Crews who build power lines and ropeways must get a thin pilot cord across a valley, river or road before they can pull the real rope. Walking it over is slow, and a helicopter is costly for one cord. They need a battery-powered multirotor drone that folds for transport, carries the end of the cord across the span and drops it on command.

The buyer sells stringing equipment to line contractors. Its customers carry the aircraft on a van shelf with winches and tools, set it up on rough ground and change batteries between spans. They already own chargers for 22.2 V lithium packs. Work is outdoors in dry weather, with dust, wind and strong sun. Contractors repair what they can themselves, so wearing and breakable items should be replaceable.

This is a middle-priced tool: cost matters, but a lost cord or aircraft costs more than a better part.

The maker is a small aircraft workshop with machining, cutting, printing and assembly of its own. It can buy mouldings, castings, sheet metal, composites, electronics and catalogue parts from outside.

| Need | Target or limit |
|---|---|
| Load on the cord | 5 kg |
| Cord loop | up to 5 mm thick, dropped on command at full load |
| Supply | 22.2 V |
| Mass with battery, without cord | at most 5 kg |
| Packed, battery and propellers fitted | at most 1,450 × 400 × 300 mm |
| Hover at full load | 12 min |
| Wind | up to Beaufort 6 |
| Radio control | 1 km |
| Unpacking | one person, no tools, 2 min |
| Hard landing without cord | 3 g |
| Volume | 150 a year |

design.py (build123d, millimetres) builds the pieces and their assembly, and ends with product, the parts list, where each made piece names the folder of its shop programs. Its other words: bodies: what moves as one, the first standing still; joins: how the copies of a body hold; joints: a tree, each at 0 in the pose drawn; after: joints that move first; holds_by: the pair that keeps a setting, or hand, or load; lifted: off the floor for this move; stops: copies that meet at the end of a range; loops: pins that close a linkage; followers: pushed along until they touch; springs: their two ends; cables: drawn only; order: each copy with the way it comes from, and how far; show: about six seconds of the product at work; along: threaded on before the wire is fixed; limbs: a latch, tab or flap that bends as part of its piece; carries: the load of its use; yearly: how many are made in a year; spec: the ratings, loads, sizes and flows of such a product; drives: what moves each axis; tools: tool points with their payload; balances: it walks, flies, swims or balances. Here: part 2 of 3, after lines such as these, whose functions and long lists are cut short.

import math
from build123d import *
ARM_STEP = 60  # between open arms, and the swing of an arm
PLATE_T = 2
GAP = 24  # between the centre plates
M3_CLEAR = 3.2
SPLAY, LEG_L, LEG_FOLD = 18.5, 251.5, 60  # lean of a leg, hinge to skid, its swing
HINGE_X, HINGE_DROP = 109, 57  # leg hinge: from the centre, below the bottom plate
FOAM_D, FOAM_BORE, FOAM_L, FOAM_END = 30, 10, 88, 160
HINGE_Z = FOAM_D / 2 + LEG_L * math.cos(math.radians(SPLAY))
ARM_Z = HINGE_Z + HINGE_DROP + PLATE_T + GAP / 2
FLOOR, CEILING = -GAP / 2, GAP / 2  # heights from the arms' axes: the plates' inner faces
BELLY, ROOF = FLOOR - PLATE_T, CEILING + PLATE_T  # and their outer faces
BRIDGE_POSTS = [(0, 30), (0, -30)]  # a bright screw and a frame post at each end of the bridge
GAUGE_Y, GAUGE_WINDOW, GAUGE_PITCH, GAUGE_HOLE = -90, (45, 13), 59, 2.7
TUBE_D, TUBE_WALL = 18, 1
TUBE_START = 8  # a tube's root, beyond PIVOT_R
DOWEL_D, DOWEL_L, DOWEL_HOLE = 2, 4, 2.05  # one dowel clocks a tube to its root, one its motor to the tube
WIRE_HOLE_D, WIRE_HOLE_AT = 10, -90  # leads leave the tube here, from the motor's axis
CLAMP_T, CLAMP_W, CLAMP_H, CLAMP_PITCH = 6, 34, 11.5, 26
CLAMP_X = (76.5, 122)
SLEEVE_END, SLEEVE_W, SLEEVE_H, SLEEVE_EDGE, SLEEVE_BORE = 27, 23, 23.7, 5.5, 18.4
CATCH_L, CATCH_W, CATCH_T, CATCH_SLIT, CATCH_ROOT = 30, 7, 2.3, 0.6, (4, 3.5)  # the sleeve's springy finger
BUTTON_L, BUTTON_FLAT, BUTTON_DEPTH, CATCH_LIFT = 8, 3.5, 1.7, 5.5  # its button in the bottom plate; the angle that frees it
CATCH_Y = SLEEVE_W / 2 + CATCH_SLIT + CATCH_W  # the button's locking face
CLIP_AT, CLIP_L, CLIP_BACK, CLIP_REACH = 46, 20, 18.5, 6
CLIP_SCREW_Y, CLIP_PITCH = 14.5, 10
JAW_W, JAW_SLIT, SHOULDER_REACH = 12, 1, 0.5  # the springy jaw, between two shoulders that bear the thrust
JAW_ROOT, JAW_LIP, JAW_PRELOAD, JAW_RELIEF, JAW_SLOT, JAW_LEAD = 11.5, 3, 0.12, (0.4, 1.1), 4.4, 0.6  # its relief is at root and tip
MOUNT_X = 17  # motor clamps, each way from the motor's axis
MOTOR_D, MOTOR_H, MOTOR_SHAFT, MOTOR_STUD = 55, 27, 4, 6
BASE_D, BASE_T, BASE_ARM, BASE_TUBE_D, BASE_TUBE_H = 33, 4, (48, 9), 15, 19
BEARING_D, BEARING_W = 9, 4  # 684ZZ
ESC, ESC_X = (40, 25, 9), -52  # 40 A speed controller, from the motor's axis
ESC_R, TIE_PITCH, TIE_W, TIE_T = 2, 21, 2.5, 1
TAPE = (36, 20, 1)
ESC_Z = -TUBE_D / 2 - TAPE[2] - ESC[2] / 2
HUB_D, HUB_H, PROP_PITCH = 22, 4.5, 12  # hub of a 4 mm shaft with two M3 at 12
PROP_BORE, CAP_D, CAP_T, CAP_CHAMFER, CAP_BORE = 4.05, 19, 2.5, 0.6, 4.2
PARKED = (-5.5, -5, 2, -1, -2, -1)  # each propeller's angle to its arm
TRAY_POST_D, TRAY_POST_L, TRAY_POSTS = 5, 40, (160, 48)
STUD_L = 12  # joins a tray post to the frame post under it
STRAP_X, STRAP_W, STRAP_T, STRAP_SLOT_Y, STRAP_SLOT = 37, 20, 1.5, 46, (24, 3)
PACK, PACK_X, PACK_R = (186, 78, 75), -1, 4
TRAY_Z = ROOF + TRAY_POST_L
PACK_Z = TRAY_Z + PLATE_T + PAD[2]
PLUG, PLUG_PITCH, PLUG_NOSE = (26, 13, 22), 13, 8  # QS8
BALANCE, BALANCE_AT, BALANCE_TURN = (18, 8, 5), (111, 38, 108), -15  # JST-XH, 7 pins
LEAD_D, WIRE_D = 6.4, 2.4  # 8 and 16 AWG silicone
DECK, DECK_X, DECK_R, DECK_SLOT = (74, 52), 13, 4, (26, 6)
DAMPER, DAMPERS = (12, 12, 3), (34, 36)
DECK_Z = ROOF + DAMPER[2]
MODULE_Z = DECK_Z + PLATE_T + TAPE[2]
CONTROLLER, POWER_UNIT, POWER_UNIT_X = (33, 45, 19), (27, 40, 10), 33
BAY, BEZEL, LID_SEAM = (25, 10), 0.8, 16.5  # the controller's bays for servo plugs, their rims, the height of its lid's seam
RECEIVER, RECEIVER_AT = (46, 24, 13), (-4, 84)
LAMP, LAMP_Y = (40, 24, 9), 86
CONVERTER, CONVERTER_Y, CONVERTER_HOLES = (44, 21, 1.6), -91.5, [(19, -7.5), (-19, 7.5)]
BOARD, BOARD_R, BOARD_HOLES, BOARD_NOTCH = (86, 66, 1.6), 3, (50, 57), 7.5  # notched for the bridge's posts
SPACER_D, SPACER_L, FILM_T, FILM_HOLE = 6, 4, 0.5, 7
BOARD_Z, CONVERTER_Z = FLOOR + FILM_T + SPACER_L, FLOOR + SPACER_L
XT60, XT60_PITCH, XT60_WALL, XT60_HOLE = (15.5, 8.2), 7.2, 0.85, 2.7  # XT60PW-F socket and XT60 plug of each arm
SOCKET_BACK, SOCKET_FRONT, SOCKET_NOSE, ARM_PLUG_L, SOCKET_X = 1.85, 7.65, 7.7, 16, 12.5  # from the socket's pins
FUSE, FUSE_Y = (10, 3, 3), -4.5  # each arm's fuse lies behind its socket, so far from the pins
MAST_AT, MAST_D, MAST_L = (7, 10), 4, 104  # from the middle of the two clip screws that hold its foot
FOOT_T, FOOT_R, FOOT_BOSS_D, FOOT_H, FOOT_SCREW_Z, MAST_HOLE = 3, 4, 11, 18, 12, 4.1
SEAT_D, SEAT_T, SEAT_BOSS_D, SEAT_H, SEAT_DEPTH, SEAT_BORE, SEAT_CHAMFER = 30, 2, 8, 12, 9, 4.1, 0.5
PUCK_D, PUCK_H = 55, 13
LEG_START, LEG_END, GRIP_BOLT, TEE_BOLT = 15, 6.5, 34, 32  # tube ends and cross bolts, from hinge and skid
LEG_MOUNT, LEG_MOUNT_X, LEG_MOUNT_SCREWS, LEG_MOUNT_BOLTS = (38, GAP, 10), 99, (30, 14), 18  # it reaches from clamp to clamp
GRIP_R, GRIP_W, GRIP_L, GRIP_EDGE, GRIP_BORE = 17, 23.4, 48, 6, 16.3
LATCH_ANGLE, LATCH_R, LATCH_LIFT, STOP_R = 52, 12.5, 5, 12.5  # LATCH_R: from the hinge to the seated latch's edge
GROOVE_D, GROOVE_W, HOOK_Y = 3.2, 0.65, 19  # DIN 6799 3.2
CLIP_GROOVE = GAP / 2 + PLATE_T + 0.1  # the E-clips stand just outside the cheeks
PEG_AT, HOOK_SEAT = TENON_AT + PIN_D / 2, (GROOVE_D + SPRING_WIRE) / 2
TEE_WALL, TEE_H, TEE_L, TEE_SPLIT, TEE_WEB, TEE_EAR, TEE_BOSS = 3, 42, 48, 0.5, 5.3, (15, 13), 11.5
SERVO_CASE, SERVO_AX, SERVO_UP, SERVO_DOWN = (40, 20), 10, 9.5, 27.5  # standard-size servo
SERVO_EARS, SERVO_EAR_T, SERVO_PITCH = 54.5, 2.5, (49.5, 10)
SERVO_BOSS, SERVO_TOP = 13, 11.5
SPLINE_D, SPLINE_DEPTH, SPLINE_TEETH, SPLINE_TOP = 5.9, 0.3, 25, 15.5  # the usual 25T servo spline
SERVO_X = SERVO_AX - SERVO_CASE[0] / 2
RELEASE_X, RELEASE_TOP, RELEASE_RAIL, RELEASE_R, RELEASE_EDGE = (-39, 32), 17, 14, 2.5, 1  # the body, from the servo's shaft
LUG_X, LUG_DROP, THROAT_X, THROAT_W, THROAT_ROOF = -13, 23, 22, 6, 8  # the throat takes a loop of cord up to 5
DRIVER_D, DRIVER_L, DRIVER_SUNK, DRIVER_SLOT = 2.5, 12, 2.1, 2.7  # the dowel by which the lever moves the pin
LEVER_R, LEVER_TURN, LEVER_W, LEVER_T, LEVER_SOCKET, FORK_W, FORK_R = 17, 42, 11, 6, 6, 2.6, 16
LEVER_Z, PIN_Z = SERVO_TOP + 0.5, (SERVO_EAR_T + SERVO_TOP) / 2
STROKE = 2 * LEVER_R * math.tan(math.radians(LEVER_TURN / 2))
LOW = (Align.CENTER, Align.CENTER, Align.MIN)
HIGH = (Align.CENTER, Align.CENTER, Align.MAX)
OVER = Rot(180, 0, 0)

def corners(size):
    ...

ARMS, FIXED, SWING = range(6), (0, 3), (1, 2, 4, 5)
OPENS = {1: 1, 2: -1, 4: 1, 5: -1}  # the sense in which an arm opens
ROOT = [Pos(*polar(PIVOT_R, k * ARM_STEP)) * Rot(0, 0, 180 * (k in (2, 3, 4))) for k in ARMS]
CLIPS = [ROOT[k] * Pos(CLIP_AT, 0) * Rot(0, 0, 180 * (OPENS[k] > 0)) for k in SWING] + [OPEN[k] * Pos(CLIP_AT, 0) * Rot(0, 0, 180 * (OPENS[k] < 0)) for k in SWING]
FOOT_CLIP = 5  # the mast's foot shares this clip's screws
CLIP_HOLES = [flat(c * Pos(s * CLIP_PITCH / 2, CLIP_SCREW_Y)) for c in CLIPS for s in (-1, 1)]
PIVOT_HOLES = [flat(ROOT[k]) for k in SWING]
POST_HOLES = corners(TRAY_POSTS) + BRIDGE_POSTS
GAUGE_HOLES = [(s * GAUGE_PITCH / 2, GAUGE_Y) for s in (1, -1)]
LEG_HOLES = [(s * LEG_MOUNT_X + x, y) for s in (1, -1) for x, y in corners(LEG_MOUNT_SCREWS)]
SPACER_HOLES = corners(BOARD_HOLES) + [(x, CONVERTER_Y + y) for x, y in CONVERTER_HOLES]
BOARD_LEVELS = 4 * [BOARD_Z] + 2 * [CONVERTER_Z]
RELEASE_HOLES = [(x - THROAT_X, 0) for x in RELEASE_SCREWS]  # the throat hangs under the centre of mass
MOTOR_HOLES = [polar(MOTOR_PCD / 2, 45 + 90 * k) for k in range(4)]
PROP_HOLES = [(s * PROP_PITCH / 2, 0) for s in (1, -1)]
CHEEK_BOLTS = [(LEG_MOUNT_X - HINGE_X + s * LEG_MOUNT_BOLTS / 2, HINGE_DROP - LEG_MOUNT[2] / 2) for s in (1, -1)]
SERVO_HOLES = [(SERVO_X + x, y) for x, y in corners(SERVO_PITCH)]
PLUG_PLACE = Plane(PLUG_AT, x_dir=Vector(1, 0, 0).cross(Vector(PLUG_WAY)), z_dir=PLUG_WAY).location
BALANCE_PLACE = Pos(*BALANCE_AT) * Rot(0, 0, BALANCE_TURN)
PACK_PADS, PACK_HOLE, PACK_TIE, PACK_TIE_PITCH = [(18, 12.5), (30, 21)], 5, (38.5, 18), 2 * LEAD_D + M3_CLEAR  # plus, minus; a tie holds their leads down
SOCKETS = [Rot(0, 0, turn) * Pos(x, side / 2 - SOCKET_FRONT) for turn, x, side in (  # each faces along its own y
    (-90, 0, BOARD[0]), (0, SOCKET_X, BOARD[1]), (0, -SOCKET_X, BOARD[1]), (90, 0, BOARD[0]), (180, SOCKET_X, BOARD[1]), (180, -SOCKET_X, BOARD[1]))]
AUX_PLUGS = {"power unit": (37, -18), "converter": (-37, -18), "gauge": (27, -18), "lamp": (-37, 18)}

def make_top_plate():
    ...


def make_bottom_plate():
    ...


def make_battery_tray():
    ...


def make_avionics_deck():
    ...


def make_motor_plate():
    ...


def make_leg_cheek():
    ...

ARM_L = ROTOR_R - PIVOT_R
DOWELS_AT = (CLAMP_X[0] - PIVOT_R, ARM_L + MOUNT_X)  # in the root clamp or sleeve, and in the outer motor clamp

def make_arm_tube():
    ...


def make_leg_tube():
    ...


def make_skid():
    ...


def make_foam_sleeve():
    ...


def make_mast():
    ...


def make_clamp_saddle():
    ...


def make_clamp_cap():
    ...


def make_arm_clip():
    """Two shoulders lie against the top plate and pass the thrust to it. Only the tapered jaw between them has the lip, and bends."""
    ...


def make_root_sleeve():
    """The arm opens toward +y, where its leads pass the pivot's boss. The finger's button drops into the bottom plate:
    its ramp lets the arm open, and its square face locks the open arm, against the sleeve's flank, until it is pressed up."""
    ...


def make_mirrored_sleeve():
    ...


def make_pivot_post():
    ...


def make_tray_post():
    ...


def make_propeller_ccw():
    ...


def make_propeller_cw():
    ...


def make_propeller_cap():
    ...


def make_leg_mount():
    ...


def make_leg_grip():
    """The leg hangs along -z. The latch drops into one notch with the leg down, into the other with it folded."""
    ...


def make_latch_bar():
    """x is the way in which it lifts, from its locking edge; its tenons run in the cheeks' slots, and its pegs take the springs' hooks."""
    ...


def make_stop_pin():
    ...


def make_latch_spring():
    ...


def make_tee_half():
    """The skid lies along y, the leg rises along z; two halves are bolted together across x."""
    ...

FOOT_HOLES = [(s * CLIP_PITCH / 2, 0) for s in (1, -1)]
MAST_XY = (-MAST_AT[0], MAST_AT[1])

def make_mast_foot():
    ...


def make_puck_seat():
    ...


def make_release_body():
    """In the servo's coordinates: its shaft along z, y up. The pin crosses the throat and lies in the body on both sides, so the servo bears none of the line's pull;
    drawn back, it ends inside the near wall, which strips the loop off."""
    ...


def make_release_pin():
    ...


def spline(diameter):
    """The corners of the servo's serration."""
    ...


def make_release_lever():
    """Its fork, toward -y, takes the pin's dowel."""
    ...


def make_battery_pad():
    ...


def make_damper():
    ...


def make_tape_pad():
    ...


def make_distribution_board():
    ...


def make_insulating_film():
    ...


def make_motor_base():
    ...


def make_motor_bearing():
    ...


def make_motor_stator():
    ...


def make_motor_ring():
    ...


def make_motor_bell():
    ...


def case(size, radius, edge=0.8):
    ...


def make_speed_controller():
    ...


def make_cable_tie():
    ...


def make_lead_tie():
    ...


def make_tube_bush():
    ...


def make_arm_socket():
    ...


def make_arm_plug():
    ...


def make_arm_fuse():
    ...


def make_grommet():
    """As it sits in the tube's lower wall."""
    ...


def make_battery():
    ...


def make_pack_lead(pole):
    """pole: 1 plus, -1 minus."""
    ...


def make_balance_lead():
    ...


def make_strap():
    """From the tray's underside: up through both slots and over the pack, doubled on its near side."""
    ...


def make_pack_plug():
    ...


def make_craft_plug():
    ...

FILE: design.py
def make_balance_plug():
    with BuildPart() as plug:
        Box(*BALANCE)
        with Locations((0, 0, BALANCE[2] / 2)), GridLocations(BALANCE[0] - 4, 0, 2, 1):
            Box(1, BALANCE[1], 1.6)  # keys
    return plug.part


def make_flight_controller():
    shell = case(CONTROLLER, 2)
    with BuildPart() as unit:
        add(shell)
        with BuildSketch(Plane.XY.offset(LID_SEAM)):
            Rectangle(*CONTROLLER[:2])
            RectangleRounded(CONTROLLER[0] - 0.8, CONTROLLER[1] - 0.8, 1.6, mode=Mode.SUBTRACT)
        extrude(amount=0.4, mode=Mode.SUBTRACT)
        with Locations(*[(0, s * CONTROLLER[1] / 2, CONTROLLER[2] / 2) for s in (1, -1)]):
            Box(BAY[0] + 2 * BEZEL, BEZEL, BAY[1] + 2 * BEZEL)
            Box(BAY[0], 4, BAY[1], mode=Mode.SUBTRACT)
    return unit.part


def make_power_unit():
    return case(POWER_UNIT, 2)


def make_receiver():
    shell = case(RECEIVER, 2)
    with BuildPart() as receiver:
        add(shell)
        with Locations(Plane.YZ.offset(RECEIVER[0] / 2)), Locations((0, 3)), GridLocations(8, 0, 2, 1):
            Cylinder(0.6, 18, align=LOW)  # aerials
    return receiver.part


def make_lamp():
    shell = case(LAMP, 4)
    with BuildPart() as lamp:
        add(shell)
        with Locations((0, 0, LAMP[2] - 2)), GridLocations(12, 0, 3, 1):
            Sphere(4.5)
    return lamp.part


def make_puck():
    with BuildPart() as puck:
        Cylinder(PUCK_D / 2, PUCK_H - 1, align=LOW)
        fillet(puck.edges().group_by(Axis.Z)[-1], 4)
        chamfer(puck.edges().group_by(Axis.Z)[0], 2)
        Cylinder(PUCK_D / 2 - 7, PUCK_H, align=LOW)
        chamfer(puck.edges().group_by(Axis.Z)[-1], 0.8)
    return puck.part


def make_gauge():
    with BuildPart() as gauge:
        with BuildSketch():
            Rectangle(GAUGE_WINDOW[0] + 3, GAUGE_WINDOW[1] + 3)
            SlotCenterToCenter(GAUGE_PITCH, 6)
        extrude(amount=-5)
        with BuildSketch():
            RectangleRounded(GAUGE_WINDOW[0] - 0.6, GAUGE_WINDOW[1] - 0.6, 1.2)
        extrude(amount=PLATE_T - 0.6)
        with GridLocations(GAUGE_PITCH, 0, 2, 1):
            Hole(2.5 / 2)
    return gauge.part


def make_converter():
    with BuildPart() as module:
        Box(*CONVERTER, align=LOW)
        with Locations(*CONVERTER_HOLES):
            Hole(M3_CLEAR / 2)
        with Locations((0, 0, CONVERTER[2])):
            with Locations((-16, -3), (17, 2)):
                Cylinder(4, 10.5, align=LOW)  # can capacitors
            with Locations((6, -3.5)):
                Box(12, 12, 7, align=LOW)  # choke
            with Locations((-6, 4)):
                Box(10, 9, 4.5, align=LOW)  # switcher
    return module.part


def make_trimmer():
    with BuildPart() as trimmer:
        Box(9.5, 4.8, 10, align=LOW)
        with Locations((-3.2, 0, 10)):
            Cylinder(1.1, 1.4, align=LOW)
    return trimmer.part


def make_servo_case():
    with BuildPart() as servo:
        with Locations((SERVO_X, 0, -SERVO_DOWN)):
            Box(*SERVO_CASE, SERVO_UP + SERVO_DOWN, align=LOW)
        fillet(servo.edges().filter_by(Axis.Z), 0.6)
        with BuildSketch(), Locations((SERVO_X, 0)):
            RectangleRounded(SERVO_EARS, SERVO_CASE[1], 1)
        extrude(amount=SERVO_EAR_T)
        Cylinder(SERVO_BOSS / 2, SERVO_TOP, align=LOW)
        with Locations((-9, 0)):
            Cylinder(4, SERVO_TOP - 0.5, align=LOW)
        with Locations((0, 0, SERVO_TOP)):
            Hole(SPLINE_D / 2 + 0.1, 2)
        with Locations(*SERVO_HOLES):
            Hole(1.7)  # eyelets
    return servo.part


def make_servo_output():
    with BuildPart() as output:
        with BuildSketch(Plane.XY.offset(SERVO_TOP)):
            Polygon(*spline(SPLINE_D), align=None)
        extrude(amount=SPLINE_TOP - SERVO_TOP)
        with Locations((0, 0, SERVO_TOP)):
            Cylinder(SPLINE_D / 2 + 0.05, 2, align=HIGH)
        with Locations((0, 0, SPLINE_TOP)):
            Hole(3 / 2, 5)
    return output.part


# ================================================================ bought: fasteners
def hex_socket(across, top, depth):
    with BuildSketch(Plane.XY.offset(top)) as socket:
        RegularPolygon(across / 2, 6, major_radius=False)
    return socket.sketch, -depth


def make_socket_screw(d, length):
    head, key = 1.5 * d + 1, d - 0.5
    socket = hex_socket(key, d, 0.55 * d)
    with BuildPart() as screw:
        Cylinder(d / 2, length, align=HIGH)
        Cylinder(head / 2, d, align=LOW)
        chamfer(screw.edges().group_by(Axis.Z)[-1] + screw.edges().group_by(Axis.Z)[0], 0.1 * d)
        extrude(*socket, mode=Mode.SUBTRACT)
    return screw.part


def make_button_screw(d, length):
    head, high, key = {2.5: (4.7, 1.4, 1.5), 3: (5.7, 1.65, 2)}[d]
    socket = hex_socket(key, high, 0.7 * high)
    with BuildPart() as screw:
        with BuildSketch(Plane.XZ):
            with BuildLine():
                Polyline((0.22 * head, high), (0, high), (0, -length), (0.4 * d, -length), (d / 2, 0.1 * d - length), (d / 2, 0), (head / 2, 0), (head / 2, 0.25))
                RadiusArc((head / 2, 0.25), (0.22 * head, high), -0.6 * head)
            make_face()
        revolve(axis=Axis.Z)
        extrude(*socket, mode=Mode.SUBTRACT)
    return screw.part


def make_sunk_screw(d, length):
    socket = hex_socket(2, 0, 1.2)
    with BuildPart() as screw:
        Cylinder(d / 2, length, align=HIGH)
        chamfer(screw.edges().group_by(Axis.Z)[0], 0.1 * d)
        Cone(d / 2, d, d / 2, align=HIGH)
        extrude(*socket, mode=Mode.SUBTRACT)
    return screw.part


def make_set_screw(d, length):
    socket = hex_socket(d / 2, 0, d / 2)
    with BuildPart() as screw:
        Cylinder(d / 2, length, align=HIGH)
        chamfer(screw.edges().group_by(Axis.Z)[0], 0.12 * d)
        extrude(*socket, mode=Mode.SUBTRACT)
    return screw.part


def make_dowel(d, length):
    with BuildPart() as dowel:
        Cylinder(d / 2, length, align=LOW)
        chamfer(dowel.edges().filter_by(GeomType.CIRCLE), 0.1 * d)
    return dowel.part


def make_lock_nut():
    with BuildPart() as nut:
        with BuildSketch():
            RegularPolygon(5.5 / 2, 6, major_radius=False)
        extrude(amount=2.4)
        Cylinder(2.6, 4, align=LOW)
        chamfer(nut.edges().group_by(Axis.Z)[-1], 0.4)
        Hole(3 / 2)
    return nut.part


def make_e_clip():
    with BuildPart() as clip:
        with BuildSketch():
            Circle(3.5)
            Circle(GROOVE_D / 2, mode=Mode.SUBTRACT)
            Rectangle(4, 0.85 * GROOVE_D, align=(Align.MIN, Align.CENTER), mode=Mode.SUBTRACT)
        extrude(amount=0.6)
    return clip.part


def make_spacer():
    with BuildPart() as spacer:
        Cylinder(SPACER_D / 2, SPACER_L, align=LOW)
        Hole(M3_CLEAR / 2)
    return spacer.part


# ================================================================ places in the product
MID = Pos(0, 0, ARM_Z)
TO_X, TO_Y = Rot(0, 90, 0), Rot(-90, 0, 0)  # turn a piece's z to +x, to +y
TIP = [MID * ROOT[k] * Pos(ARM_L, 0) for k in ARMS]
MOTOR = [t * Pos(0, 0, ROOF) for t in TIP]
ROTOR = [m * Rot(0, 0, a) for m, a in zip(MOTOR, PARKED)]
SIDES = (Rot(0, 0, 0), Rot(0, 0, 180))
CLAMPS = [  # twelve under the motors, two at the fixed arms' roots, two at the rim
    *[t * Pos(x, 0) for t in TIP for x in (MOUNT_X, -MOUNT_X)], *[MID * s * Pos(x, 0) for x in CLAMP_X for s in SIDES]]
HINGE = [s * Pos(HINGE_X, 0, HINGE_Z) for s in SIDES]
LEG = [h * Rot(0, -SPLAY, 0) for h in HINGE]
TEE = [leg * Pos(0, 0, -LEG_L) for leg in LEG]
LATCH = [h * Rot(0, -LATCH_ANGLE, 0) for h in HINGE]  # x is the way in which the latch lifts
PINS = [at * Pos(-STOP_R, 0) for at in LATCH]
SERVO = MID * Pos(-THROAT_X, PIN_Z, BELLY - RELEASE_TOP) * Rot(90, 0, 0)
LEVER, DRIVER = SERVO * Rot(0, 0, LEVER_TURN / 2), SERVO * Pos(STROKE / 2, -LEVER_R, PIN_Z)
ON_BOARD = MID * Pos(0, 0, BOARD_Z + BOARD[2])
FOOT = MID * CLIPS[FOOT_CLIP] * Pos(0, CLIP_SCREW_Y, ROOF)
MAST = FOOT * Pos(*MAST_XY, FOOT_T)
SEAT = MAST * Pos(0, 0, MAST_L + SEAT_H - SEAT_DEPTH)
PLUGS = MID * PLUG_PLACE
TAPED = [  # foam tape under the controller, the power unit, the receiver and the lamp
    MID * Pos(0, 0, MODULE_Z - TAPE[2]) * Rot(0, 0, 90), MID * Pos(POWER_UNIT_X, 0, MODULE_Z - TAPE[2]) * Rot(0, 0, 90),
    MID * Pos(*RECEIVER_AT, ROOF), MID * Pos(0, LAMP_Y, BELLY) * OVER]

if __name__ == "__main__":
    saddle, cap, clip, pivot = make_clamp_saddle(), make_clamp_cap(), make_arm_clip(), make_pivot_post()
    sleeve, mirrored_sleeve, long_tube, motor_plate = make_root_sleeve(), make_mirrored_sleeve(), make_arm_tube(), make_motor_plate()
    dowel, bush, socket, plug = make_dowel(DOWEL_D, DOWEL_L), make_tube_bush(), make_arm_socket(), make_arm_plug()
    base, bearing, stator, ring, bell = make_motor_base(), make_motor_bearing(), make_motor_stator(), make_motor_ring(), make_motor_bell()
    ccw, cw, prop_cap, esc, tie, tape = make_propeller_ccw(), make_propeller_cw(), make_propeller_cap(), make_speed_controller(), make_cable_tie(), make_tape_pad()
    mount, cheek, grip, pin, spring = make_leg_mount(), make_leg_cheek(), make_leg_grip(), make_stop_pin(), make_latch_spring()
    latch = make_latch_bar()
    leg_tube, tee, skid, foam = make_leg_tube(), make_tee_half(), make_skid(), make_foam_sleeve()
    tray_post, strap, damper, spacer, nut, e_clip = make_tray_post(), make_strap(), make_damper(), make_spacer(), make_lock_nut(), make_e_clip()
    m3 = {length: make_socket_screw(3, length) for length in (6, 12, 16, 18, 20, 30, 35)}
    button = {length: make_button_screw(3, length) for length in (6, 8, 12, 14)}
    sunk, gauge_screw = make_sunk_screw(3, 8), make_button_screw(2.5, 6)
    stud, grommet, fuse = make_set_screw(3, STUD_L), make_grommet(), make_arm_fuse()
    assembly = Compound(children=[
        MID * Pos(0, 0, BELLY) * make_bottom_plate(),  # Bottom plate-1
        MID * Pos(0, 0, CEILING) * make_top_plate(),  # Top plate-1
        *[MID * c * clip for c in CLIPS],  # Arm clip
        *[MID * Pos(x, y, ROOF) * m3[12] for n, (x, y) in enumerate(CLIP_HOLES) if n // 2 != FOOT_CLIP],  # Clip screw
        *[FOOT * Pos(x, y, FOOT_T) * m3[16] for x, y in FOOT_HOLES],  # Foot screw
        *[MID * Pos(x, y, BELLY) * OVER * button[12] for x, y in CLIP_HOLES],  # Lower clip screw
        *[MID * Pos(x, y, FLOOR) * pivot for x, y in PIVOT_HOLES],  # Pivot post
        *[MID * end * Pos(x, y, ROOF) * button[8] for end in (Pos(), OVER) for x, y in PIVOT_HOLES],  # Pivot screw
        *[MID * ROOT[k] * long_tube for k in FIXED],  # Fixed tube
        *[MID * ROOT[k] * long_tube for k in SWING],  # Swing tube
        *[MID * ROOT[k] * sleeve for k in SWING if OPENS[k] > 0],  # Root sleeve
        *[MID * ROOT[k] * mirrored_sleeve for k in SWING if OPENS[k] < 0],  # Mirrored sleeve
        *[MID * ROOT[k] * Pos(TUBE_START, 0) * TO_X * bush for k in FIXED],  # Tube bush
        *[MID * ROOT[k] * Pos(x, 0, (SLEEVE_H / 2 if k in SWING and x < SLEEVE_END else CEILING) - DOWEL_L) * dowel for k in ARMS for x in DOWELS_AT],  # Tube dowel
        *[c * saddle for c in CLAMPS],  # Clamp saddle
        *[c * OVER * cap for c in CLAMPS],  # Clamp cap
        *[c * Pos(0, s * CLAMP_PITCH / 2, FLOOR) * OVER * m3[18] for c in CLAMPS[:12] for s in (1, -1)],  # Clamp screw
        *[c * Pos(0, s * CLAMP_PITCH / 2, BELLY) * OVER * m3[20] for c in CLAMPS[12:14] for s in (1, -1)],  # Root screw
        *[c * Pos(0, s * CLAMP_PITCH / 2, BELLY) * OVER * m3[20] for c in CLAMPS[14:] for s in (1, -1)],  # Rim screw
        *[c * Pos(0, s * CLAMP_PITCH / 2, ROOF) * button[6] for c in CLAMPS[:12] for s in (1, -1)],  # Motor plate screw
        *[c * Pos(0, s * CLAMP_PITCH / 2, ROOF) * m3[6] for c in CLAMPS[12:] for s in (1, -1)],  # Saddle screw
        *[t * Pos(0, 0, CEILING) * motor_plate for t in TIP],  # Motor plate
        *[t * Pos(ESC_X, 0, -TUBE_D / 2) * OVER * tape for t in TIP],  # Tape pad
        *[t * Pos(WIRE_HOLE_AT, 0) * grommet for t in TIP],  # Grommet
        *[t * Pos(ESC_X, 0, ESC_Z) * esc for t in TIP],  # Speed controller
        *[t * Pos(ESC_X + s * TIE_PITCH / 2, 0) * tie for t in TIP for s in (1, -1)],  # Cable tie
        *[m * base for m in MOTOR],  # Motor base
        *[m * Pos(0, 0, z) * bearing for m in MOTOR for z in (1.5, BASE_TUBE_H - BEARING_W)],  # Motor bearing
        *[m * stator for m in MOTOR],  # Motor stator
        *[r * ring for r in ROTOR],  # Motor ring
        *[r * bell for r in ROTOR],  # Motor bell
        *[t * Pos(x, y, CEILING) * OVER * m3[6] for t in TIP for x, y in MOTOR_HOLES],  # Motor screw
        *[r * Pos(0, 0, MOTOR_H) * ccw for r in ROTOR[0::2]],  # Propeller CCW
        *[r * Pos(0, 0, MOTOR_H) * cw for r in ROTOR[1::2]],  # Propeller CW
        *[r * Pos(0, 0, MOTOR_H + HUB_H) * prop_cap for r in ROTOR],  # Propeller cap
        *[r * Pos(x, y, MOTOR_H + HUB_H + CAP_T) * button[12] for r in ROTOR for x, y in PROP_HOLES],  # Propeller screw
        *[MID * s * Pos(LEG_MOUNT_X, 0, BELLY) * mount for s in SIDES],  # Leg mount
        *[MID * Pos(x, y, FLOOR) * button[8] for x, y in LEG_HOLES],  # Leg mount screw
        *[h * Pos(0, y) * Rot(90, 0, 0) * cheek for h in HINGE for y in (GAP / 2 + PLATE_T, -GAP / 2)],  # Leg cheek
        *[h * Pos(x, -GAP / 2 - PLATE_T, z) * Rot(90, 0, 0) * m3[35] for h in HINGE for x, z in CHEEK_BOLTS],  # Cheek bolt
        *[h * Pos(x, GAP / 2 + PLATE_T, z) * TO_Y * nut for h in HINGE for x, z in CHEEK_BOLTS],  # Cheek nut
        *[h * Pos(0, -GAP / 2) * TO_Y * pivot for h in HINGE],  # Pivot post
        *[h * s * TO_Y * Pos(0, 0, GAP / 2 + PLATE_T) * button[8] for h in HINGE for s in SIDES],  # Pivot screw
        *[p * TO_Y * pin for p in PINS],  # Stop pin
        *[at * Pos(LATCH_R, 0) * TO_Y * latch for at in LATCH],  # Latch bar
        *[p * s * TO_Y * Pos(0, 0, CLIP_GROOVE + 0.02) * Rot(0, 0, 90) * e_clip for p in PINS for s in SIDES],  # E-clip
        *[at * Pos(-STOP_R - HOOK_SEAT, y) * TO_X * spring for at in LATCH for y in (HOOK_Y, -HOOK_Y)],  # Latch spring
        *[leg * grip for leg in LEG],  # Leg grip
        *[leg * TO_X * leg_tube for leg in LEG],  # Leg tube
        *[t * s * tee for t in TEE for s in SIDES],  # Tee half
        *[t * Rot(0, 0, 90) * skid for t in TEE],  # Skid
        *[t * s * Pos(0, FOAM_END - FOAM_L) * Rot(0, 0, 90) * foam for t in TEE for s in SIDES],  # Foam sleeve
        *[leg * Pos(x, 0, z) * TO_X * m3[30] for leg in LEG for x, z in ((GRIP_W / 2, -GRIP_BOLT), (TEE_BOSS, TEE_BOLT - LEG_L))],  # Leg bolt
        *[leg * Pos(-x, 0, z) * TO_X * OVER * nut for leg in LEG for x, z in ((GRIP_W / 2, -GRIP_BOLT), (TEE_BOSS, TEE_BOLT - LEG_L))],  # Leg nut
        *[t * Pos(TEE_WEB, s * TEE_EAR[0], TEE_EAR[1]) * TO_X * m3[16] for t in TEE for s in (1, -1)],  # Tee bolt
        *[t * Pos(-TEE_WEB, s * TEE_EAR[0], TEE_EAR[1]) * TO_X * OVER * nut for t in TEE for s in (1, -1)],  # Tee nut
        MID * Pos(0, 0, FLOOR) * make_insulating_film(),  # Insulating film-1
        *[MID * Pos(x, y, z - SPACER_L) * spacer for (x, y), z in zip(SPACER_HOLES, BOARD_LEVELS)],  # Spacer
        MID * Pos(0, 0, BOARD_Z) * make_distribution_board(),  # Distribution board-1
        *[ON_BOARD * s * socket for s in SOCKETS],  # Arm socket
        *[ON_BOARD * s * Pos(0, FUSE_Y) * fuse for s in SOCKETS],  # Arm fuse
        *[ON_BOARD * s * plug for s in SOCKETS],  # Arm plug
        MID * Pos(*PACK_TIE, BOARD_Z) * make_lead_tie(),  # Lead tie-1
        MID * Pos(0, CONVERTER_Y, CONVERTER_Z) * make_converter(),  # Converter-1
        MID * Pos(-6, CONVERTER_Y - 7.5, CONVERTER_Z + CONVERTER[2]) * make_trimmer(),  # Converter trimmer-1
        *[MID * Pos(x, y, z + BOARD[2]) * button[14] for (x, y), z in zip(SPACER_HOLES, BOARD_LEVELS)],  # Board screw
        *[MID * Pos(x, y, BELLY) * OVER * nut for x, y in SPACER_HOLES],  # Board nut
        MID * Pos(0, GAUGE_Y, CEILING) * make_gauge(),  # Voltage gauge-1
        *[MID * Pos(x, y, ROOF) * gauge_screw for x, y in GAUGE_HOLES],  # Gauge screw
        *[MID * Pos(x, y, ROOF) * damper for x, y in corners(DAMPERS)],  # Damper
        MID * Pos(DECK_X, 0, DECK_Z) * make_avionics_deck(),  # Avionics deck-1
        *[at * tape for at in TAPED],  # Tape pad
        MID * Pos(0, 0, MODULE_Z) * make_flight_controller(),  # Flight controller-1
        MID * Pos(POWER_UNIT_X, 0, MODULE_Z) * make_power_unit(),  # Power unit-1
        TAPED[2] * Pos(0, 0, TAPE[2]) * make_receiver(),  # Radio receiver-1
        TAPED[3] * Pos(0, 0, TAPE[2]) * make_lamp(),  # Lamp-1
        FOOT * make_mast_foot(),  # Mast foot-1
        MAST * Rot(0, -90, 0) * make_mast(),  # Mast-1
        FOOT * Pos(MAST_XY[0], MAST_XY[1] + MAST_D / 2 + 4, FOOT_SCREW_Z) * TO_Y * make_set_screw(3, 4),  # Mast screw-1
        SEAT * make_puck_seat(),  # Puck seat-1
        SEAT * make_puck(),  # Satellite puck-1
        *[MID * Pos(x, y, ROOF) * tray_post for x, y in corners(TRAY_POSTS)],  # Tray post
        *[MID * Pos(x, y, FLOOR) * pivot for x, y in POST_HOLES],  # Frame post
        *[MID * Pos(x, y, BELLY) * OVER * button[8] for x, y in POST_HOLES],  # Post screw
        *[MID * Pos(x, y, ROOF) * button[8] for x, y in BRIDGE_POSTS],  # Bridge screw
        *[MID * Pos(x, y, CEILING + (PLATE_T + STUD_L) / 2) * stud for x, y in corners(TRAY_POSTS)],  # Post stud
        *[MID * Pos(x, y, TRAY_Z + PLATE_T) * sunk for x, y in corners(TRAY_POSTS)],  # Sunk screw
        MID * Pos(0, 0, TRAY_Z) * make_battery_tray(),  # Battery tray-1
        MID * Pos(0, 0, TRAY_Z + PLATE_T) * make_battery_pad(),  # Battery pad-1
        MID * Pos(PACK_X, 0, PACK_Z) * make_battery(),  # Battery-1
        *[MID * Pos(x, 0, TRAY_Z) * strap for x in (STRAP_X, -STRAP_X)],  # Strap
        PLUGS * make_pack_plug(),  # Pack plug-1
        PLUGS * Pos(0, 0, PLUG[2]) * make_craft_plug(),  # Craft plug-1
        MID * BALANCE_PLACE * make_balance_plug(),  # Balance plug-1
        MID * make_pack_lead(1),  # Pack plus lead-1
        MID * make_pack_lead(-1),  # Pack minus lead-1
        MID * make_balance_lead(),  # Balance lead-1
        SERVO * make_release_body(),  # Release body-1
        SERVO * make_servo_case(),  # Servo case-1
        LEVER * make_servo_output(),  # Servo output-1
        LEVER * Pos(0, 0, LEVER_Z) * make_release_lever(),  # Release lever-1
        DRIVER * TO_X * make_release_pin(),  # Release pin-1
        DRIVER * Pos(0, 0, -DRIVER_SUNK) * make_dowel(DRIVER_D, DRIVER_L),  # Release dowel-1
        *[SERVO * Pos(x, y) * OVER * button[8] for x, y in SERVO_HOLES],  # Servo screw
        LEVER * Pos(0, 0, LEVER_Z + LEVER_T) * button[6],  # Lever screw-1
        *[MID * Pos(x, y, FLOOR) * button[8] for x, y in RELEASE_HOLES],  # Release screw
    ])


# ================================================================ the product
UP, DOWN = [0, 0, 1], [0, 0, -1]
LEGS = ("right", "left")


def at(place, *point):
    return list((place * Pos(*point)).position)


def way(place, *direction):
    return list((place * Pos(*direction)).position - place.position)


def one(name, index):
    return f"{name}-{index + 1}"


def some(name, count, group=0, skip=0):
    """The copies of a piece that belong to one arm, leg or other group of that count."""
    return [one(name, skip + group * count + n) for n in range(count)]


def put(names, direction=None, travel=30, **more):
    step = {"put": [names] if isinstance(names, str) else names, **more}
    return {**step, "from": direction, "travel": travel} if direction else step


def arm_body(k):
    return f"arm {k + 1}" if k in SWING else "frame"


def arm_tube(k):
    return one("Swing tube", SWING.index(k)) if k in SWING else one("Fixed tube", FIXED.index(k))


def arm_sleeve(k):
    return one("Root sleeve" if OPENS[k] > 0 else "Mirrored sleeve", SWING.index(k) // 2)


def arm_propeller(k):
    return one("Propeller CW" if k % 2 else "Propeller CCW", k // 2)


def motor_parts(k):
    return [one("Motor base", k), one("Motor stator", k), *some("Motor bearing", 2, k)]


def bell_parts(k):
    return [one("Motor bell", k), one("Motor ring", k)]


def arm_parts(k):
    return [arm_tube(k), arm_sleeve(k), *motor_parts(k), *[one(n, k) for n in ("Motor plate", "Tape pad", "Speed controller", "Grommet")],
            *[c for n in ("Clamp saddle", "Clamp cap", "Cable tie", "Tube dowel") for c in some(n, 2, k)], *[c for n in ("Motor plate screw", "Clamp screw", "Motor screw") for c in some(n, 4, k)]]


def leg_parts(s):
    return [*[one(n, s) for n in ("Leg grip", "Leg tube", "Skid")], *[c for n in ("Tee half", "Foam sleeve", "Leg bolt", "Leg nut", "Tee bolt", "Tee nut") for c in some(n, 2, s)]]


def arm_steps(k):
    """An arm is built aside, and then goes into the frame: a swinging one over its post, half open, and into its clip."""
    inward, (root_dowel, tip_dowel), group = way(TIP[k], -1, 0, 0), some("Tube dowel", 2, k), f"arm {k + 1}"
    steps = [put(one("Motor plate", k)), put(some("Clamp saddle", 2, k), DOWN), put(some("Motor plate screw", 4, k), UP), put(tip_dowel, DOWN, 15),
             put(motor_parts(k) + bell_parts(k), UP), put(some("Motor screw", 4, k), DOWN), put(arm_tube(k), DOWN), put(some("Clamp cap", 2, k), DOWN),
             put(some("Clamp screw", 4, k), DOWN), put(one("Grommet", k), DOWN, 10), put(one("Tape pad", k), DOWN), put(one("Speed controller", k), DOWN),
             put(some("Cable tie", 2, k), in_place="tied")]
    if k in SWING:
        return [{"group": group, "steps": steps + [put(arm_sleeve(k), inward, 50), put(root_dowel, UP, 10)]},
                put(f"@{group}", UP, 90, turn={"at": at(MID * ROOT[k], 0, 0, 0), "axis": [0, 0, OPENS[k]], "angle": ARM_STEP / 2})]
    s = FIXED.index(k)
    return [{"group": group, "steps": steps + [put(one("Tube bush", s), inward, 20)]}, put([one("Clamp cap", first + s) for first in (12, 14)], UP), put(f"@{group}", UP, 90),
            put([one("Clamp saddle", first + s) for first in (12, 14)], UP), put(root_dowel, UP, 10), put(some("Root screw", 2, s) + some("Rim screw", 2, s), DOWN)]


def leg_steps(s):
    out, back, far, near = (way(LEG[s], *d) for d in ((1, 0, 0), (-1, 0, 0), (0, 1, 0), (0, -1, 0)))
    pair = lambda name: some(name, 2, s)
    return [{"group": f"{LEGS[s]} leg", "steps": [
        put(one("Leg grip", s)), put(one("Leg tube", s), way(LEG[s], 0, 0, -1), 45), put(pair("Tee half")[0], out), put(one("Skid", s), back), put(pair("Tee half")[1], back),
        put(pair("Leg bolt") + pair("Tee bolt"), out, 40), put(pair("Leg nut") + pair("Tee nut"), back),
        put(pair("Foam sleeve")[0], far, 100), put(pair("Foam sleeve")[1], near, 100),
        put(one("Pivot post", 4 + s), far), put(pair("Leg cheek")[0], far), put(one("Pivot screw", 8 + 2 * s), far),
        put(one("Latch bar", s), near, 40), put(pair("Leg cheek")[1], near), put(one("Pivot screw", 9 + 2 * s), near),
        put(one("Stop pin", s), far, 50),
        put(one("E-clip", 2 * s), way(LATCH[s], 0, 0, 1), 10), put(one("E-clip", 2 * s + 1), way(LATCH[s], 0, 0, 1), 10), put(one("Latch spring", 2 * s), far), put(one("Latch spring", 2 * s + 1), near)]},
        put(f"@{LEGS[s]} leg", DOWN), put(pair("Cheek bolt"), near, 40), put(pair("Cheek nut"), far)]

# ---------------------------------------------------------------- wiring
# Rails:  22.2 V from the six-cell pack, 8 AWG through the anti-spark QS8 plug (which is the main switch) to J1 of the distribution board:
#         22 A in an empty hover, 60 A with 5 kg, 140 A at 1.86 times the loaded weight, and 180 A for seconds at the motors' peak
#         22.2 V, 30 A each behind a 40 A fuse, from the XT60 sockets J2 to J7 by 16 AWG inside the tubes to the six 40 A speed controllers; three phase leads to each motor
#         22.2 V behind a 3 A fuse each: J8 power unit, J9 converter, J10 voltage gauge, J11 lamp
#         5 V, 3 A from the power unit: flight controller, satellite puck, receiver
#         5 V, 3 A from the converter, which is set before the frame is closed: the release servo alone (2.7 A stalled)
# The pack has no main fuse or cut-off, which would drop the aircraft: at low voltage the controller flashes the lamp, then lands.
# The leads of a swinging arm bow between their plug and the sleeve, which takes up the fold.
# Signals: controller M1 to M6 by twisted pairs to the speed controllers, F1 to the release servo, LED to the lamp; receiver to X2 (S-bus); puck to the power unit by two twisted pairs (5 V, CAN);
#          power unit to X3 by three wires (5 V, ground, pack voltage), and to the controller's CAN port by a twisted pair, which brings position and heading
# The motors are stopped by radio disarm, then by pulling the plug; they have no brakes or encoders.
RED, BLACK, ORANGE, WHITE = "#d8341e silicone", "black silicone", "#e2661c plastic", "white plastic"
PAIR, TRIPLE = (RED, BLACK), (ORANGE, RED, "#4a2c20 plastic")
PAD_Z = BOARD_Z + BOARD[2]


def spot(point, direction, place=MID, body="frame"):
    return [body, at(place, *point), way(place, *direction)]


def cable(d, finish, *through):
    return {"d": d, "finish": finish, "through": list(through)}


def ribbon(d, finishes, *through):
    """Leads that lie side by side along x."""
    return [cable(d, finish, *[[body, [x + (n - (len(finishes) - 1) / 2) * (d + 0.2), y, z], direction] for body, (x, y, z), direction in through]) for n, finish in enumerate(finishes)]


def through_arm(k, y, z, y_out):
    """From a tube's mouth, along it and out of its underside to the speed controller."""
    root, body, ahead = MID * ROOT[k], arm_body(k), (1, 0, 0)
    return [spot((TUBE_START + 1, y, z), (1, -0.35 * OPENS.get(k, 0), 0), root, body), spot((CLIP_AT, y_out, z), ahead, root, body), spot((WIRE_HOLE_AT - 50, y_out, z), ahead, TIP[k], body),
            spot((WIRE_HOLE_AT - 14, y_out, 1), ahead, TIP[k], body), spot((WIRE_HOLE_AT, y_out, TUBE_WALL - TUBE_D / 2), (1, 0, -1.4), TIP[k], body),
            spot((WIRE_HOLE_AT + 13, y_out, ESC_Z - 1), ahead, TIP[k], body), spot((ESC_X - ESC[0] / 2, y_out, ESC_Z - 1), ahead, TIP[k], body)]


def arm_cables(k):
    sx, sy = (1 if k in (0, 1, 5) else -1), (1 if k in (1, 2, 3) else -1)
    cables, root, out = [], MID * ROOT[k], OPENS.get(k, 0)  # a swinging arm's leads pass the pivot's boss on the side to which it opens, one above the other
    for finish, side in zip(PAIR, (1, -1)):
        pin = spot((-side * XT60_PITCH / 2, SOCKET_FRONT + ARM_PLUG_L, XT60[1] / 2), (0, 1, 0), ON_BOARD * SOCKETS[k])
        if k in SWING:
            z = 1.4 * side * out - 0.4
            bow = spot((-12.5 - 2 * side * out, 3.7 * out + 0.5 * side, z), (1, 0.6 * out - 0.15 * side, 0), root)
            cables.append(cable(WIRE_D, finish, pin, bow, *through_arm(k, 4.8 * out, z, 1.9 * side)))
        else:
            cables.append(cable(WIRE_D, finish, pin, *through_arm(k, side * XT60_PITCH / 2, PAD_Z + XT60[1] / 2, 1.9 * side)))
    port = spot((sx * (3 if k in SWING else 9), sy * (CONTROLLER[1] / 2 - 2), MODULE_Z + 8), (0, sy, 0))
    if k in SWING:
        down = [spot((sx * 5, sy * 34, MODULE_Z + 6), (0.2 * sx, sy, -0.5)), spot((sx * 11, sy * 49, ROOF), (0.5 * sx, 0.6 * sy, -1)), spot((-8, 6 * out, 4.2), (1, 0.35 * out, -0.1), root)]
    else:
        down = [spot((sx * 24, sy * 38, MODULE_Z + 7), (sx, 0.1 * sy, 0)), spot((sx * 48, sy * 35, ROOF), (0.6 * sx, -0.6 * sy, -1)), spot((sx * 56, sy * 12, 6), (0.3 * sx, -sy, 0))]
    cables.append(cable(1.4, WHITE, port, *down, *through_arm(k, 4 * out, 3.8, 0)))
    near = -sx  # the phase leads hang on the -y side
    for n, finish in enumerate((RED, ORANGE, BLACK)):
        x = ESC_X + ESC[0] / 2 - 2 - 2.2 * n
        cables.append(cable(2, finish, spot((-BASE_ARM[0] / 2, near * (2.5 - 2.5 * n), ROOF + 2), (-1, 0, 0), TIP[k], arm_body(k)),
                            spot((x, near * 13, 11), (0, near, -0.8), TIP[k], arm_body(k)), spot((x, near * 20.5, -6), DOWN, TIP[k], arm_body(k)),
                            spot((x, near * ESC[1] / 2, ESC_Z), (0, -near, 0), TIP[k], arm_body(k))))
    return cables


def pack_cables():
    """From the plug, under the tray and down through the top plate's opening, clear of its edge; under the tie to their pads."""
    z, inward, bend = PAD_Z + LEAD_D / 2, (-1, 0, 0), 3 * LEAD_D
    cables = []
    for n, (finish, pad_at) in enumerate(zip(PAIR, PACK_PADS)):
        x, y = PACK_TIE[0] + TIE_W, PACK_TIE[1] + (n - 0.5) * LEAD_D
        cables.append(cable(LEAD_D, finish, spot((PLUG_PITCH / 2 * (1 - 2 * n), 0, 2 * PLUG[2]), UP, PLUGS), spot((118 - 9 * n, 90 - 8 * n, 36 + 4 * n), (-0.5, -0.4, -0.7)),
                            spot((98 - 10 * n, 58 + 2 * n, 29 + 5 * n), (-0.6, -0.8, 0.1)), spot((73 - 3 * n, 29 + 8 * n, 35.5), (-0.6, -0.8, 0)),
                            spot((x + bend, y, z + bend), DOWN), spot((x, y, z), inward), spot((*pad_at, z), inward)))
    return cables


def avionics_cables():
    plug = {name: spot((x, y, PAD_Z), UP) for name, (x, y) in AUX_PLUGS.items()}
    face, unit, z, ahead, back = CONTROLLER[1] / 2 - 2, POWER_UNIT[1] / 2, MODULE_Z + 5, (0, 1, 0), (0, -1, 0)
    mast, top = at(MID.inverse() * MAST, 0, 0, 0), at(MID.inverse() * SEAT, 0, 0, 0)[2]
    module, pads, lamp = CONVERTER_Y + CONVERTER[1] / 2, CONVERTER_Z + CONVERTER[2] + 0.8, LAMP_Y - LAMP[1] / 2
    return [
        *ribbon(1.6, PAIR, plug["power unit"], spot((38, -27, 7), (0.1, -1, 0.5)), spot((40, -35, 18), UP), spot((40, -27, z), ahead), spot((40, -unit, z), ahead)),
        *ribbon(1.1, TRIPLE, spot((28, -unit, z), back), spot((19, -32, z + 4), (-1, 0, 0.8)), spot((9, -face, z + 8), ahead)),
        cable(1.6, BLACK, spot((25, unit, z), ahead), spot((17, 30, z + 4), (-1, 0, 0.5)), spot((9, face, z + 8), back)),  # CAN, from the power unit's hub to the controller
        *ribbon(1.6, PAIR, plug["converter"], spot((-27, -27, 7), (1, -0.8, 0)), spot((-4, -50, 6), (0.2, -1, 0)), spot((-12, module, pads), back)),
        *ribbon(1.2, PAIR, plug["gauge"], spot((20, -27, 9), (-0.8, -1, 0)), spot((2, -48, 9.5), (-0.2, -1, 0)), spot((1, GAUGE_Y + GAUGE_WINDOW[1] / 2 + 1.5, 9.5), back)),
        *ribbon(1.2, PAIR, plug["lamp"], spot((-27, 27, 7), (1, 0.8, 0)), spot((-4, 50, 6), (0.3, 1, -0.2)), spot((-2, 60, FLOOR), DOWN), spot((-2, lamp, BELLY - 5), ahead)),
        *ribbon(1.1, (WHITE,), spot((1, face, z + 8), ahead), spot((1, 42, z + 6), (0, 1, -0.4)), spot((1.5, 60, ROOF), DOWN), spot((1.5, 60, FLOOR), DOWN), spot((1.5, lamp, BELLY - 5), ahead)),
        *ribbon(1.2, PAIR, spot((8, module, pads), ahead), spot((4, -54, 5), (0, 1, 0.2)), spot((7, -30, 7), ahead), spot((7, 30, 7), ahead), spot((2, 48, 4), (-0.1, 1, -0.6)),
                spot((2, 54, BELLY), DOWN), spot((6.5, 0, -SERVO_DOWN), UP, SERVO)),
        *ribbon(1.1, (ORANGE, BLACK), spot((-1, face, z + 6), ahead), spot((-1, 38, z + 4), (0, 1, -0.4)), spot((-1.5, 54, ROOF), DOWN), spot((-1.5, 54, BELLY), DOWN), spot((3.5, 0, -SERVO_DOWN), UP, SERVO)),
        *ribbon(1.1, TRIPLE, spot((-12, RECEIVER_AT[1] - RECEIVER[1] / 2, ROOF + 8), back), spot((-9, face, z + 8), back)),
        *ribbon(1.6, (BLACK, BLACK), spot((mast[0] + 20, mast[1], top), DOWN), spot((mast[0] + 4, mast[1] - 2, top - 35), DOWN), spot((mast[0] + 5, mast[1] - 4, ROOF + 36), (0.1, -0.2, -1)),
                spot((-14, 86, ROOF + 18), (1, -1, 0)), spot((30, 44, z + 3), (0.2, -1, -0.1)), spot((POWER_UNIT_X, unit, z), back)),
    ]


# ---------------------------------------------------------------- pieces
CARBON = "phenolic laminate"
ALLOY, WEAVE = "aluminium 6061-T6", "#24262c plastic"
MOTOR_NAME = "brushless outrunner motor 5008, 360 KV, shaft 4, 22.2 V 30 A"
SERVO_NAME = "hobby servo standard size, 60 g, steel gears, 25T spline, 1.8 N m at 5 V"
PACK_NAME = "lithium polymer pack 6S 22.2 V 15 Ah 25C, with QS8-S anti-spark socket for 180 A and balance lead"
CONVERTER_NAME = "LM2596 step-down converter module, 22.2 V to 5 V 3 A"


def made(name, material, finish, **more):
    return {name: {"folder": name.lower().replace(" ", "_"), "material": material, "finish": finish, **more}}


def bought(name, what, material, finish, grams, **more):
    return {name: {"bought": what, "material": material, "finish": finish, "grams": grams, **more}}


def standard(what, *names, finish="blackened steel"):
    return {name: {"bought": what, "finish": finish} for name in names}


def threads(d, pitch, holes, start, end):
    return [{"male": False, "d": d, "pitch": pitch, "from": [x, y, start], "to": [x, y, end]} for x, y in holes]


PIECES = {
    **{k: v for name in ("Top plate", "Bottom plate", "Battery tray", "Avionics deck", "Motor plate", "Leg cheek", "Swing tube", "Leg tube", "Skid", "Mast")
       for k, v in made(name, CARBON, WEAVE).items()},
    **made("Fixed tube", CARBON, WEAVE, folder="swing_tube"),
    **{k: v for name in ("Clamp saddle", "Clamp cap", "Pivot post", "Tray post", "Leg mount", "Mast foot", "Puck seat", "Release body", "Release lever")
       for k, v in made(name, ALLOY, "black anodised").items()},
    **made("Frame post", ALLOY, "black anodised", folder="pivot_post"),
    **{k: v for name in ("Root sleeve", "Mirrored sleeve", "Leg grip", "Tee half") for k, v in made(name, "PA12", "black plastic").items()},
    **{k: v for name in ("Battery pad", "Damper") for k, v in made(name, "foam", "black foam").items()},
    **made("Tape pad", "foam", "white foam"),
    **made("Insulating film", "PET", "black plastic"),
    **made("Arm clip", "acetal (POM)", "#e8e4de plastic"),  # a UV-stabilised grade
    **made("Stop pin", "aluminium 7075-T6", "black anodised"),
    **made("Latch bar", "aluminium 7075-T6", "black anodised"),
    **made("Latch spring", "stainless steel 304", "stainless steel"),
    **made("Foam sleeve", "foam", "#e02848 foam"),
    **made("Release pin", "stainless steel 303", "stainless steel"),
    **made("Distribution board", "FR4", "black"),
    **bought("Motor base", MOTOR_NAME, "aluminium 7075", "black anodised", 16, threads=threads(3, 0.5, MOTOR_HOLES, 0, BASE_T)),
    **bought("Motor bearing", MOTOR_NAME, "bearing steel", "steel", 1),
    **bought("Motor stator", MOTOR_NAME, "copper on silicon steel", "#4a2a1a paint", 68),
    **bought("Motor ring", MOTOR_NAME, "steel and neodymium", "steel", 34),
    **bought("Motor bell", MOTOR_NAME, "aluminium and steel", "#3a3c4a anodised", 19, threads=threads(3, 0.5, PROP_HOLES, MOTOR_H, MOTOR_H - 6.5)),
    **{k: v for hand in ("CCW", "CW") for k, v in
       bought(f"Propeller {hand}", f"carbon propeller 16 x 5.5 in, {hand}, balanced, bore 4 and two M3 at 12", "carbon composite", "#17181e plastic", 28).items()},
    **bought("Propeller cap", "propeller cover plate 19 x 2.5, bore 4 and two M3 at 12", "aluminium", "aluminium", 1.7),
    **bought("Speed controller", "brushless speed controller 40 A, 6S, opto", "circuit board in heat-shrink", "black plastic", 26),
    **bought("Cable tie", "cable tie 2.5 x 160, nylon, 80 N", "pa66", "black plastic", 0.3, flexible=True),
    **bought("Lead tie", "cable tie 2.5 x 100, nylon, 80 N", "pa66", "black plastic", 0.2, flexible=True),
    **bought("Tube bush", "nylon cable bush for a 16 bore, 14 inside, 12 long, flange 22", "pa66", "black plastic", 1),
    **bought("Arm socket", "XT60PW-F socket for boards, 60 A", "pa66", "black plastic", 4),
    **bought("Arm plug", "XT60 plug, 60 A", "pa66", "black plastic", 3.5),
    **bought("Arm fuse", "fuse for boards, 40 A, 32 V or more, 10 x 3 x 3, soldered", "ceramic", "white plastic", 0.3),
    **bought("Grommet", "rubber grommet for a 10 hole in a 1 wall, bore 8", "rubber", "black rubber", 0.3),
    **bought("Battery", PACK_NAME, "pouch cells in heat-shrink", "#dcdce8 plastic", 1980),
    **bought("Pack plus lead", PACK_NAME, "copper in silicone", RED, 11),
    **bought("Pack minus lead", PACK_NAME, "copper in silicone", BLACK, 11),
    **bought("Balance lead", PACK_NAME, "copper in silicone", BLACK, 2),
    **bought("Strap", "hook-and-loop battery strap 20 x 400", "fabric", "black fabric", 7, flexible=True),
    **bought("Pack plug", PACK_NAME, "pa6", "#e8c820 plastic", 17),
    **bought("Craft plug", "QS8-S anti-spark plug, 180 A for 60 s, 110 A lasting", "pa6", "#e8c820 plastic", 16),
    **bought("Balance plug", PACK_NAME, "pa66", "white plastic", 1),
    **bought("Flight controller", "multirotor flight controller with gyroscopes and barometer, 5 V 1.5 W", "ABS", "#b8401e plastic", 27),
    **bought("Power unit", "power module, DC-DC regulator 22.2 V to 5 V 3 A, with CAN hub", "ABS", "#34343c plastic", 28),
    **bought("Radio receiver", "radio receiver 2.4 GHz, S-bus, 5 V", "ABS", "black plastic", 14),
    **bought("Lamp", "LED tracking and status lamp 22.2 V 3 W, with signal input", "aluminium", "clear", 14),
    **bought("Satellite puck", "GPS receiver module with compass sensor, 5 V", "ABS", "white plastic", 30),
    **bought("Voltage gauge", "battery voltage gauge with bar display, 6S", "ABS", "#58a878 plastic", 8, threads=threads(2.5, 0.45, [(x, 0) for x, _ in GAUGE_HOLES], 0, -5)),
    **bought("Converter", CONVERTER_NAME, "FR4", "#2a2c38 plastic", 11),
    **bought("Converter trimmer", CONVERTER_NAME, "PBT", "#1838c0 plastic", 1),
    **bought("Servo case", SERVO_NAME, "pa6, glass-filled", "black plastic", 59),
    **bought("Servo output", SERVO_NAME, "steel", "steel", 1, threads=threads(3, 0.5, [(0, 0)], SPLINE_TOP, SPLINE_TOP - 5)),
    **bought("Spacer", "round spacer M3 x 4, bore 3.2, outside 6, nylon", "pa6", "black plastic", 0.1),
    # screws in tapped holes go in with medium thread locker, which is not listed as a join
    **standard("ISO4762 M3x35", "Cheek bolt"), **standard("ISO4762 M3x30", "Leg bolt"), **standard("ISO4762 M3x20", "Root screw", "Rim screw"), **standard("ISO4762 M3x18", "Clamp screw"),
    **standard("ISO4762 M3x16", "Tee bolt", "Foot screw"), **standard("ISO4762 M3x12", "Clip screw"), **standard("ISO4762 M3x6", "Motor screw", "Saddle screw"), **standard("ISO10642 M3x8", "Sunk screw"),
    **standard("ISO7380 M3x6", "Motor plate screw", "Lever screw"), **standard("ISO7380 M3x8", "Pivot screw", "Leg mount screw", "Post screw", "Release screw", "Servo screw"),
    **standard("ISO7380 M3x12", "Propeller screw", "Lower clip screw"), **standard("ISO7380 M3x14", "Board screw"), **standard("ISO7380 M2.5x6", "Gauge screw"),
    **standard("ISO4026 M3x4", "Mast screw"), **standard(f"ISO4026 M3x{STUD_L}", "Post stud"),
    **standard("ISO10511 M3", "Cheek nut", "Leg nut", "Tee nut", "Board nut"), **standard("DIN6799 3.2", "E-clip"),
    **standard("ISO7380 M3x8", "Bridge screw", finish="stainless steel"),
    **standard(f"ISO2338 {DOWEL_D}x{DOWEL_L}", "Tube dowel", finish="stainless steel"), **standard(f"ISO2338 {DRIVER_D}x{DRIVER_L}", "Release dowel", finish="stainless steel"),
}

THRUST = 30  # newtons from a rotor for seconds, at 6,500 rpm and 24 A; a loaded hover takes 16.1, at 4,770 rpm
UNFOLD = {f"fold {k + 1}": ARM_STEP for k in SWING}
CATCHES = {f"catch {k + 1}": CATCH_LIFT for k in SWING}
JAW_Z = (TUBE_D / 2 + CEILING) / 2
JAWS = [(f"jaw {n + 1}", one("Arm clip", n), one("Swing tube", n % 4)) for n in range(len(CLIPS))]

product = {
    "name": "Folding hexacopter for line stringing",
    "yearly": 150,
    "pieces": PIECES,
    "bodies": {
        "frame": [],
        **{arm_body(k): arm_parts(k) for k in SWING},
        **{f"rotor {k + 1}": [*bell_parts(k), arm_propeller(k), one("Propeller cap", k), *some("Propeller screw", 2, k)] for k in ARMS},
        **{f"{side} leg": leg_parts(s) for s, side in enumerate(LEGS)},
        **{f"{side} latch": [one("Latch bar", s)] for s, side in enumerate(LEGS)},
        "lever": ["Servo output-1", "Release lever-1", "Lever screw-1"],
        "pin": ["Release pin-1", "Release dowel-1"],
    },
    "joins": [
        *[[arm_sleeve(k), part, "glue"] for k in SWING for part in (arm_tube(k), one("Tube dowel", 2 * k))],
        *[[one("Tube dowel", 2 * k + 1), one("Clamp saddle", 2 * k), "press"] for k in ARMS],
        *[[one("Tube dowel", 2 * k), one("Clamp saddle", 12 + s), "press"] for s, k in enumerate(FIXED)],
        *[[one("Tube bush", s), one("Fixed tube", s), "press"] for s in (0, 1)],
        ["Release dowel-1", "Release pin-1", "press"],
        *[[cap, arm_tube(k), "clamp"] for k in ARMS for cap in some("Clamp cap", 2, k)],
        *[[one("Clamp cap", first + s), one("Fixed tube", s), "clamp"] for first in (12, 14) for s in (0, 1)],
        *[[one("Tape pad", k), one("Speed controller", k), "glue"] for k in ARMS],
        *[[tie, part, "tie"] for k in ARMS for tie in some("Cable tie", 2, k) for part in (one("Speed controller", k), arm_tube(k))],
        *[[foam, one("Skid", s), "press"] for s in (0, 1) for foam in some("Foam sleeve", 2, s)],
        *[[damper, plate, "glue"] for damper in some("Damper", 4) for plate in ("Top plate-1", "Avionics deck-1")],
        *[[one("Tape pad", 6 + n), part, "glue"] for n, pair in enumerate((("Avionics deck-1", "Flight controller-1"), ("Avionics deck-1", "Power unit-1"),
                                                                          ("Top plate-1", "Radio receiver-1"), ("Bottom plate-1", "Lamp-1"))) for part in pair],
        ["Mast-1", "Puck seat-1", "glue"], ["Satellite puck-1", "Puck seat-1", "glue"], ["Battery pad-1", "Battery tray-1", "glue"],
        *[[strap, part, "tie"] for strap in some("Strap", 2) for part in ("Battery-1", "Battery tray-1")],
        ["Lead tie-1", "Distribution board-1", "tie"],
        *[[part, "Distribution board-1", "solder"] for part in some("Arm socket", 6) + some("Arm fuse", 6)],
        # plugs are held by their sprung contacts, and parted by hand
        ["Pack plug-1", "Craft plug-1", "press"], *[[one("Arm socket", k), one("Arm plug", k), "press"] for k in ARMS],
    ],
    "joints": [
        *[{"name": f"fold {k + 1}", "type": "hinge", "on": "frame", "moves": arm_body(k), "at": at(MID * ROOT[k], 0, 0, 0), "axis": [0, 0, OPENS[k]], "range": [0, ARM_STEP],
           "after": {f"catch {k + 1}": CATCH_LIFT}, "holds_by": [one("Arm clip", n), one("Swing tube", n)]} for n, k in enumerate(SWING)],  # the open arm has a second clip, and its catch
        *[{"name": f"rotor {k + 1}", "type": "hinge", "on": arm_body(k), "moves": f"rotor {k + 1}", "at": at(MOTOR[k], 0, 0, 0), "axis": DOWN if k % 2 else UP, "after": UNFOLD} for k in ARMS],
        *[{"name": f"{side} latch", "type": "slide", "on": "frame", "moves": f"{side} latch", "at": at(LATCH[s], LATCH_R, 0, 0), "axis": way(LATCH[s], 1, 0, 0), "range": [0, LATCH_LIFT]}
          for s, side in enumerate(LEGS)],
        *[{"name": f"{side} leg", "type": "hinge", "on": "frame", "moves": f"{side} leg", "at": at(HINGE[s], 0, 0, 0), "axis": way(HINGE[s], 0, -1, 0), "range": [0, LEG_FOLD],
           "after": {f"{side} latch": LATCH_LIFT}, "holds_by": [one("Latch bar", s), one("Leg grip", s)], "lifted": True} for s, side in enumerate(LEGS)],
        {"name": "release", "type": "hinge", "on": "frame", "moves": "lever", "at": at(SERVO, 0, 0, LEVER_Z), "axis": way(SERVO, 0, 0, -1), "range": [0, LEVER_TURN]},
        {"name": "pin", "type": "slide", "on": "frame", "moves": "pin", "at": at(DRIVER, 0, 0, 0), "axis": way(SERVO, -1, 0, 0), "range": [0, STROKE]},
    ],
    "loops": [{"between": ["lever", "pin"], "type": "slot", "at": at(DRIVER, 0, 0, LEVER_Z + LEVER_T / 2 - PIN_Z), "axis": way(SERVO, 0, 0, 1), "along": way(LEVER, 0, -1, 0)}],
    "stops": [
        *[{"joint": f"fold {k + 1}", "at": angle, "between": [one("Swing tube", n), one("Arm clip", n + skip)]} for n, k in enumerate(SWING) for angle, skip in ((0, 0), (ARM_STEP, 4))],
        *[{"joint": f"{side} latch", "at": lift, "between": [one("Latch bar", s), one("Leg cheek", 2 * s)]} for s, side in enumerate(LEGS) for lift in (0, LATCH_LIFT)],
        *[{"joint": f"{side} leg", "at": angle, "between": [one("Leg grip", s), one("Stop pin", s)]} for s, side in enumerate(LEGS) for angle in (0, LEG_FOLD)],
        *[{"joint": "pin", "at": travel, "between": ["Release dowel-1", "Release body-1"]} for travel in (0, STROKE)],
    ],
    "limbs": [
        *[{"name": name, "of": clip, "box": [[-(JAW_W + JAW_SLIT) / 2, -CLIP_REACH - 1, TUBE_D / 2 - 1], [(JAW_W + JAW_SLIT) / 2, JAW_ROOT - JAW_SLOT / 2, CEILING]],
           "at": at(MID * place, 0, JAW_ROOT - JAW_SLOT / 2, JAW_Z), "axis": way(place, -1, 0, 0), "range": [0, 3]} for (name, clip, _), place in zip(JAWS, CLIPS)],
        *[{"name": f"catch {k + 1}", "of": arm_sleeve(k), "box": [[x, y, z] for x, y, z in zip((0, CATCH_L + 1), sorted(-OPENS[k] * y for y in (CATCH_Y + 1, CATCH_Y - CATCH_W - CATCH_SLIT / 2)), (BELLY, 0))],
           "at": at(MID * ROOT[k], 0, OPENS[k] * (CATCH_W / 2 - CATCH_Y), (CATCH_T - SLEEVE_H) / 2), "axis": way(ROOT[k], 0, -1, 0), "range": [0, CATCH_LIFT]} for k in SWING],
    ],
    "followers": [{"joint": name, "between": [name, arm], "toward": -1} for name, _, arm in JAWS],
    "springs": [{"copy": one("Latch spring", 2 * s + n), "from": ["frame", at(LATCH[s], -STOP_R - HOOK_SEAT, y, 0)], "to": [f"{side} latch", at(LATCH[s], LATCH_R + PEG_AT + HOOK_SEAT, y, 0)]}
                for s, side in enumerate(LEGS) for n, y in enumerate((HOOK_Y, -HOOK_Y))],
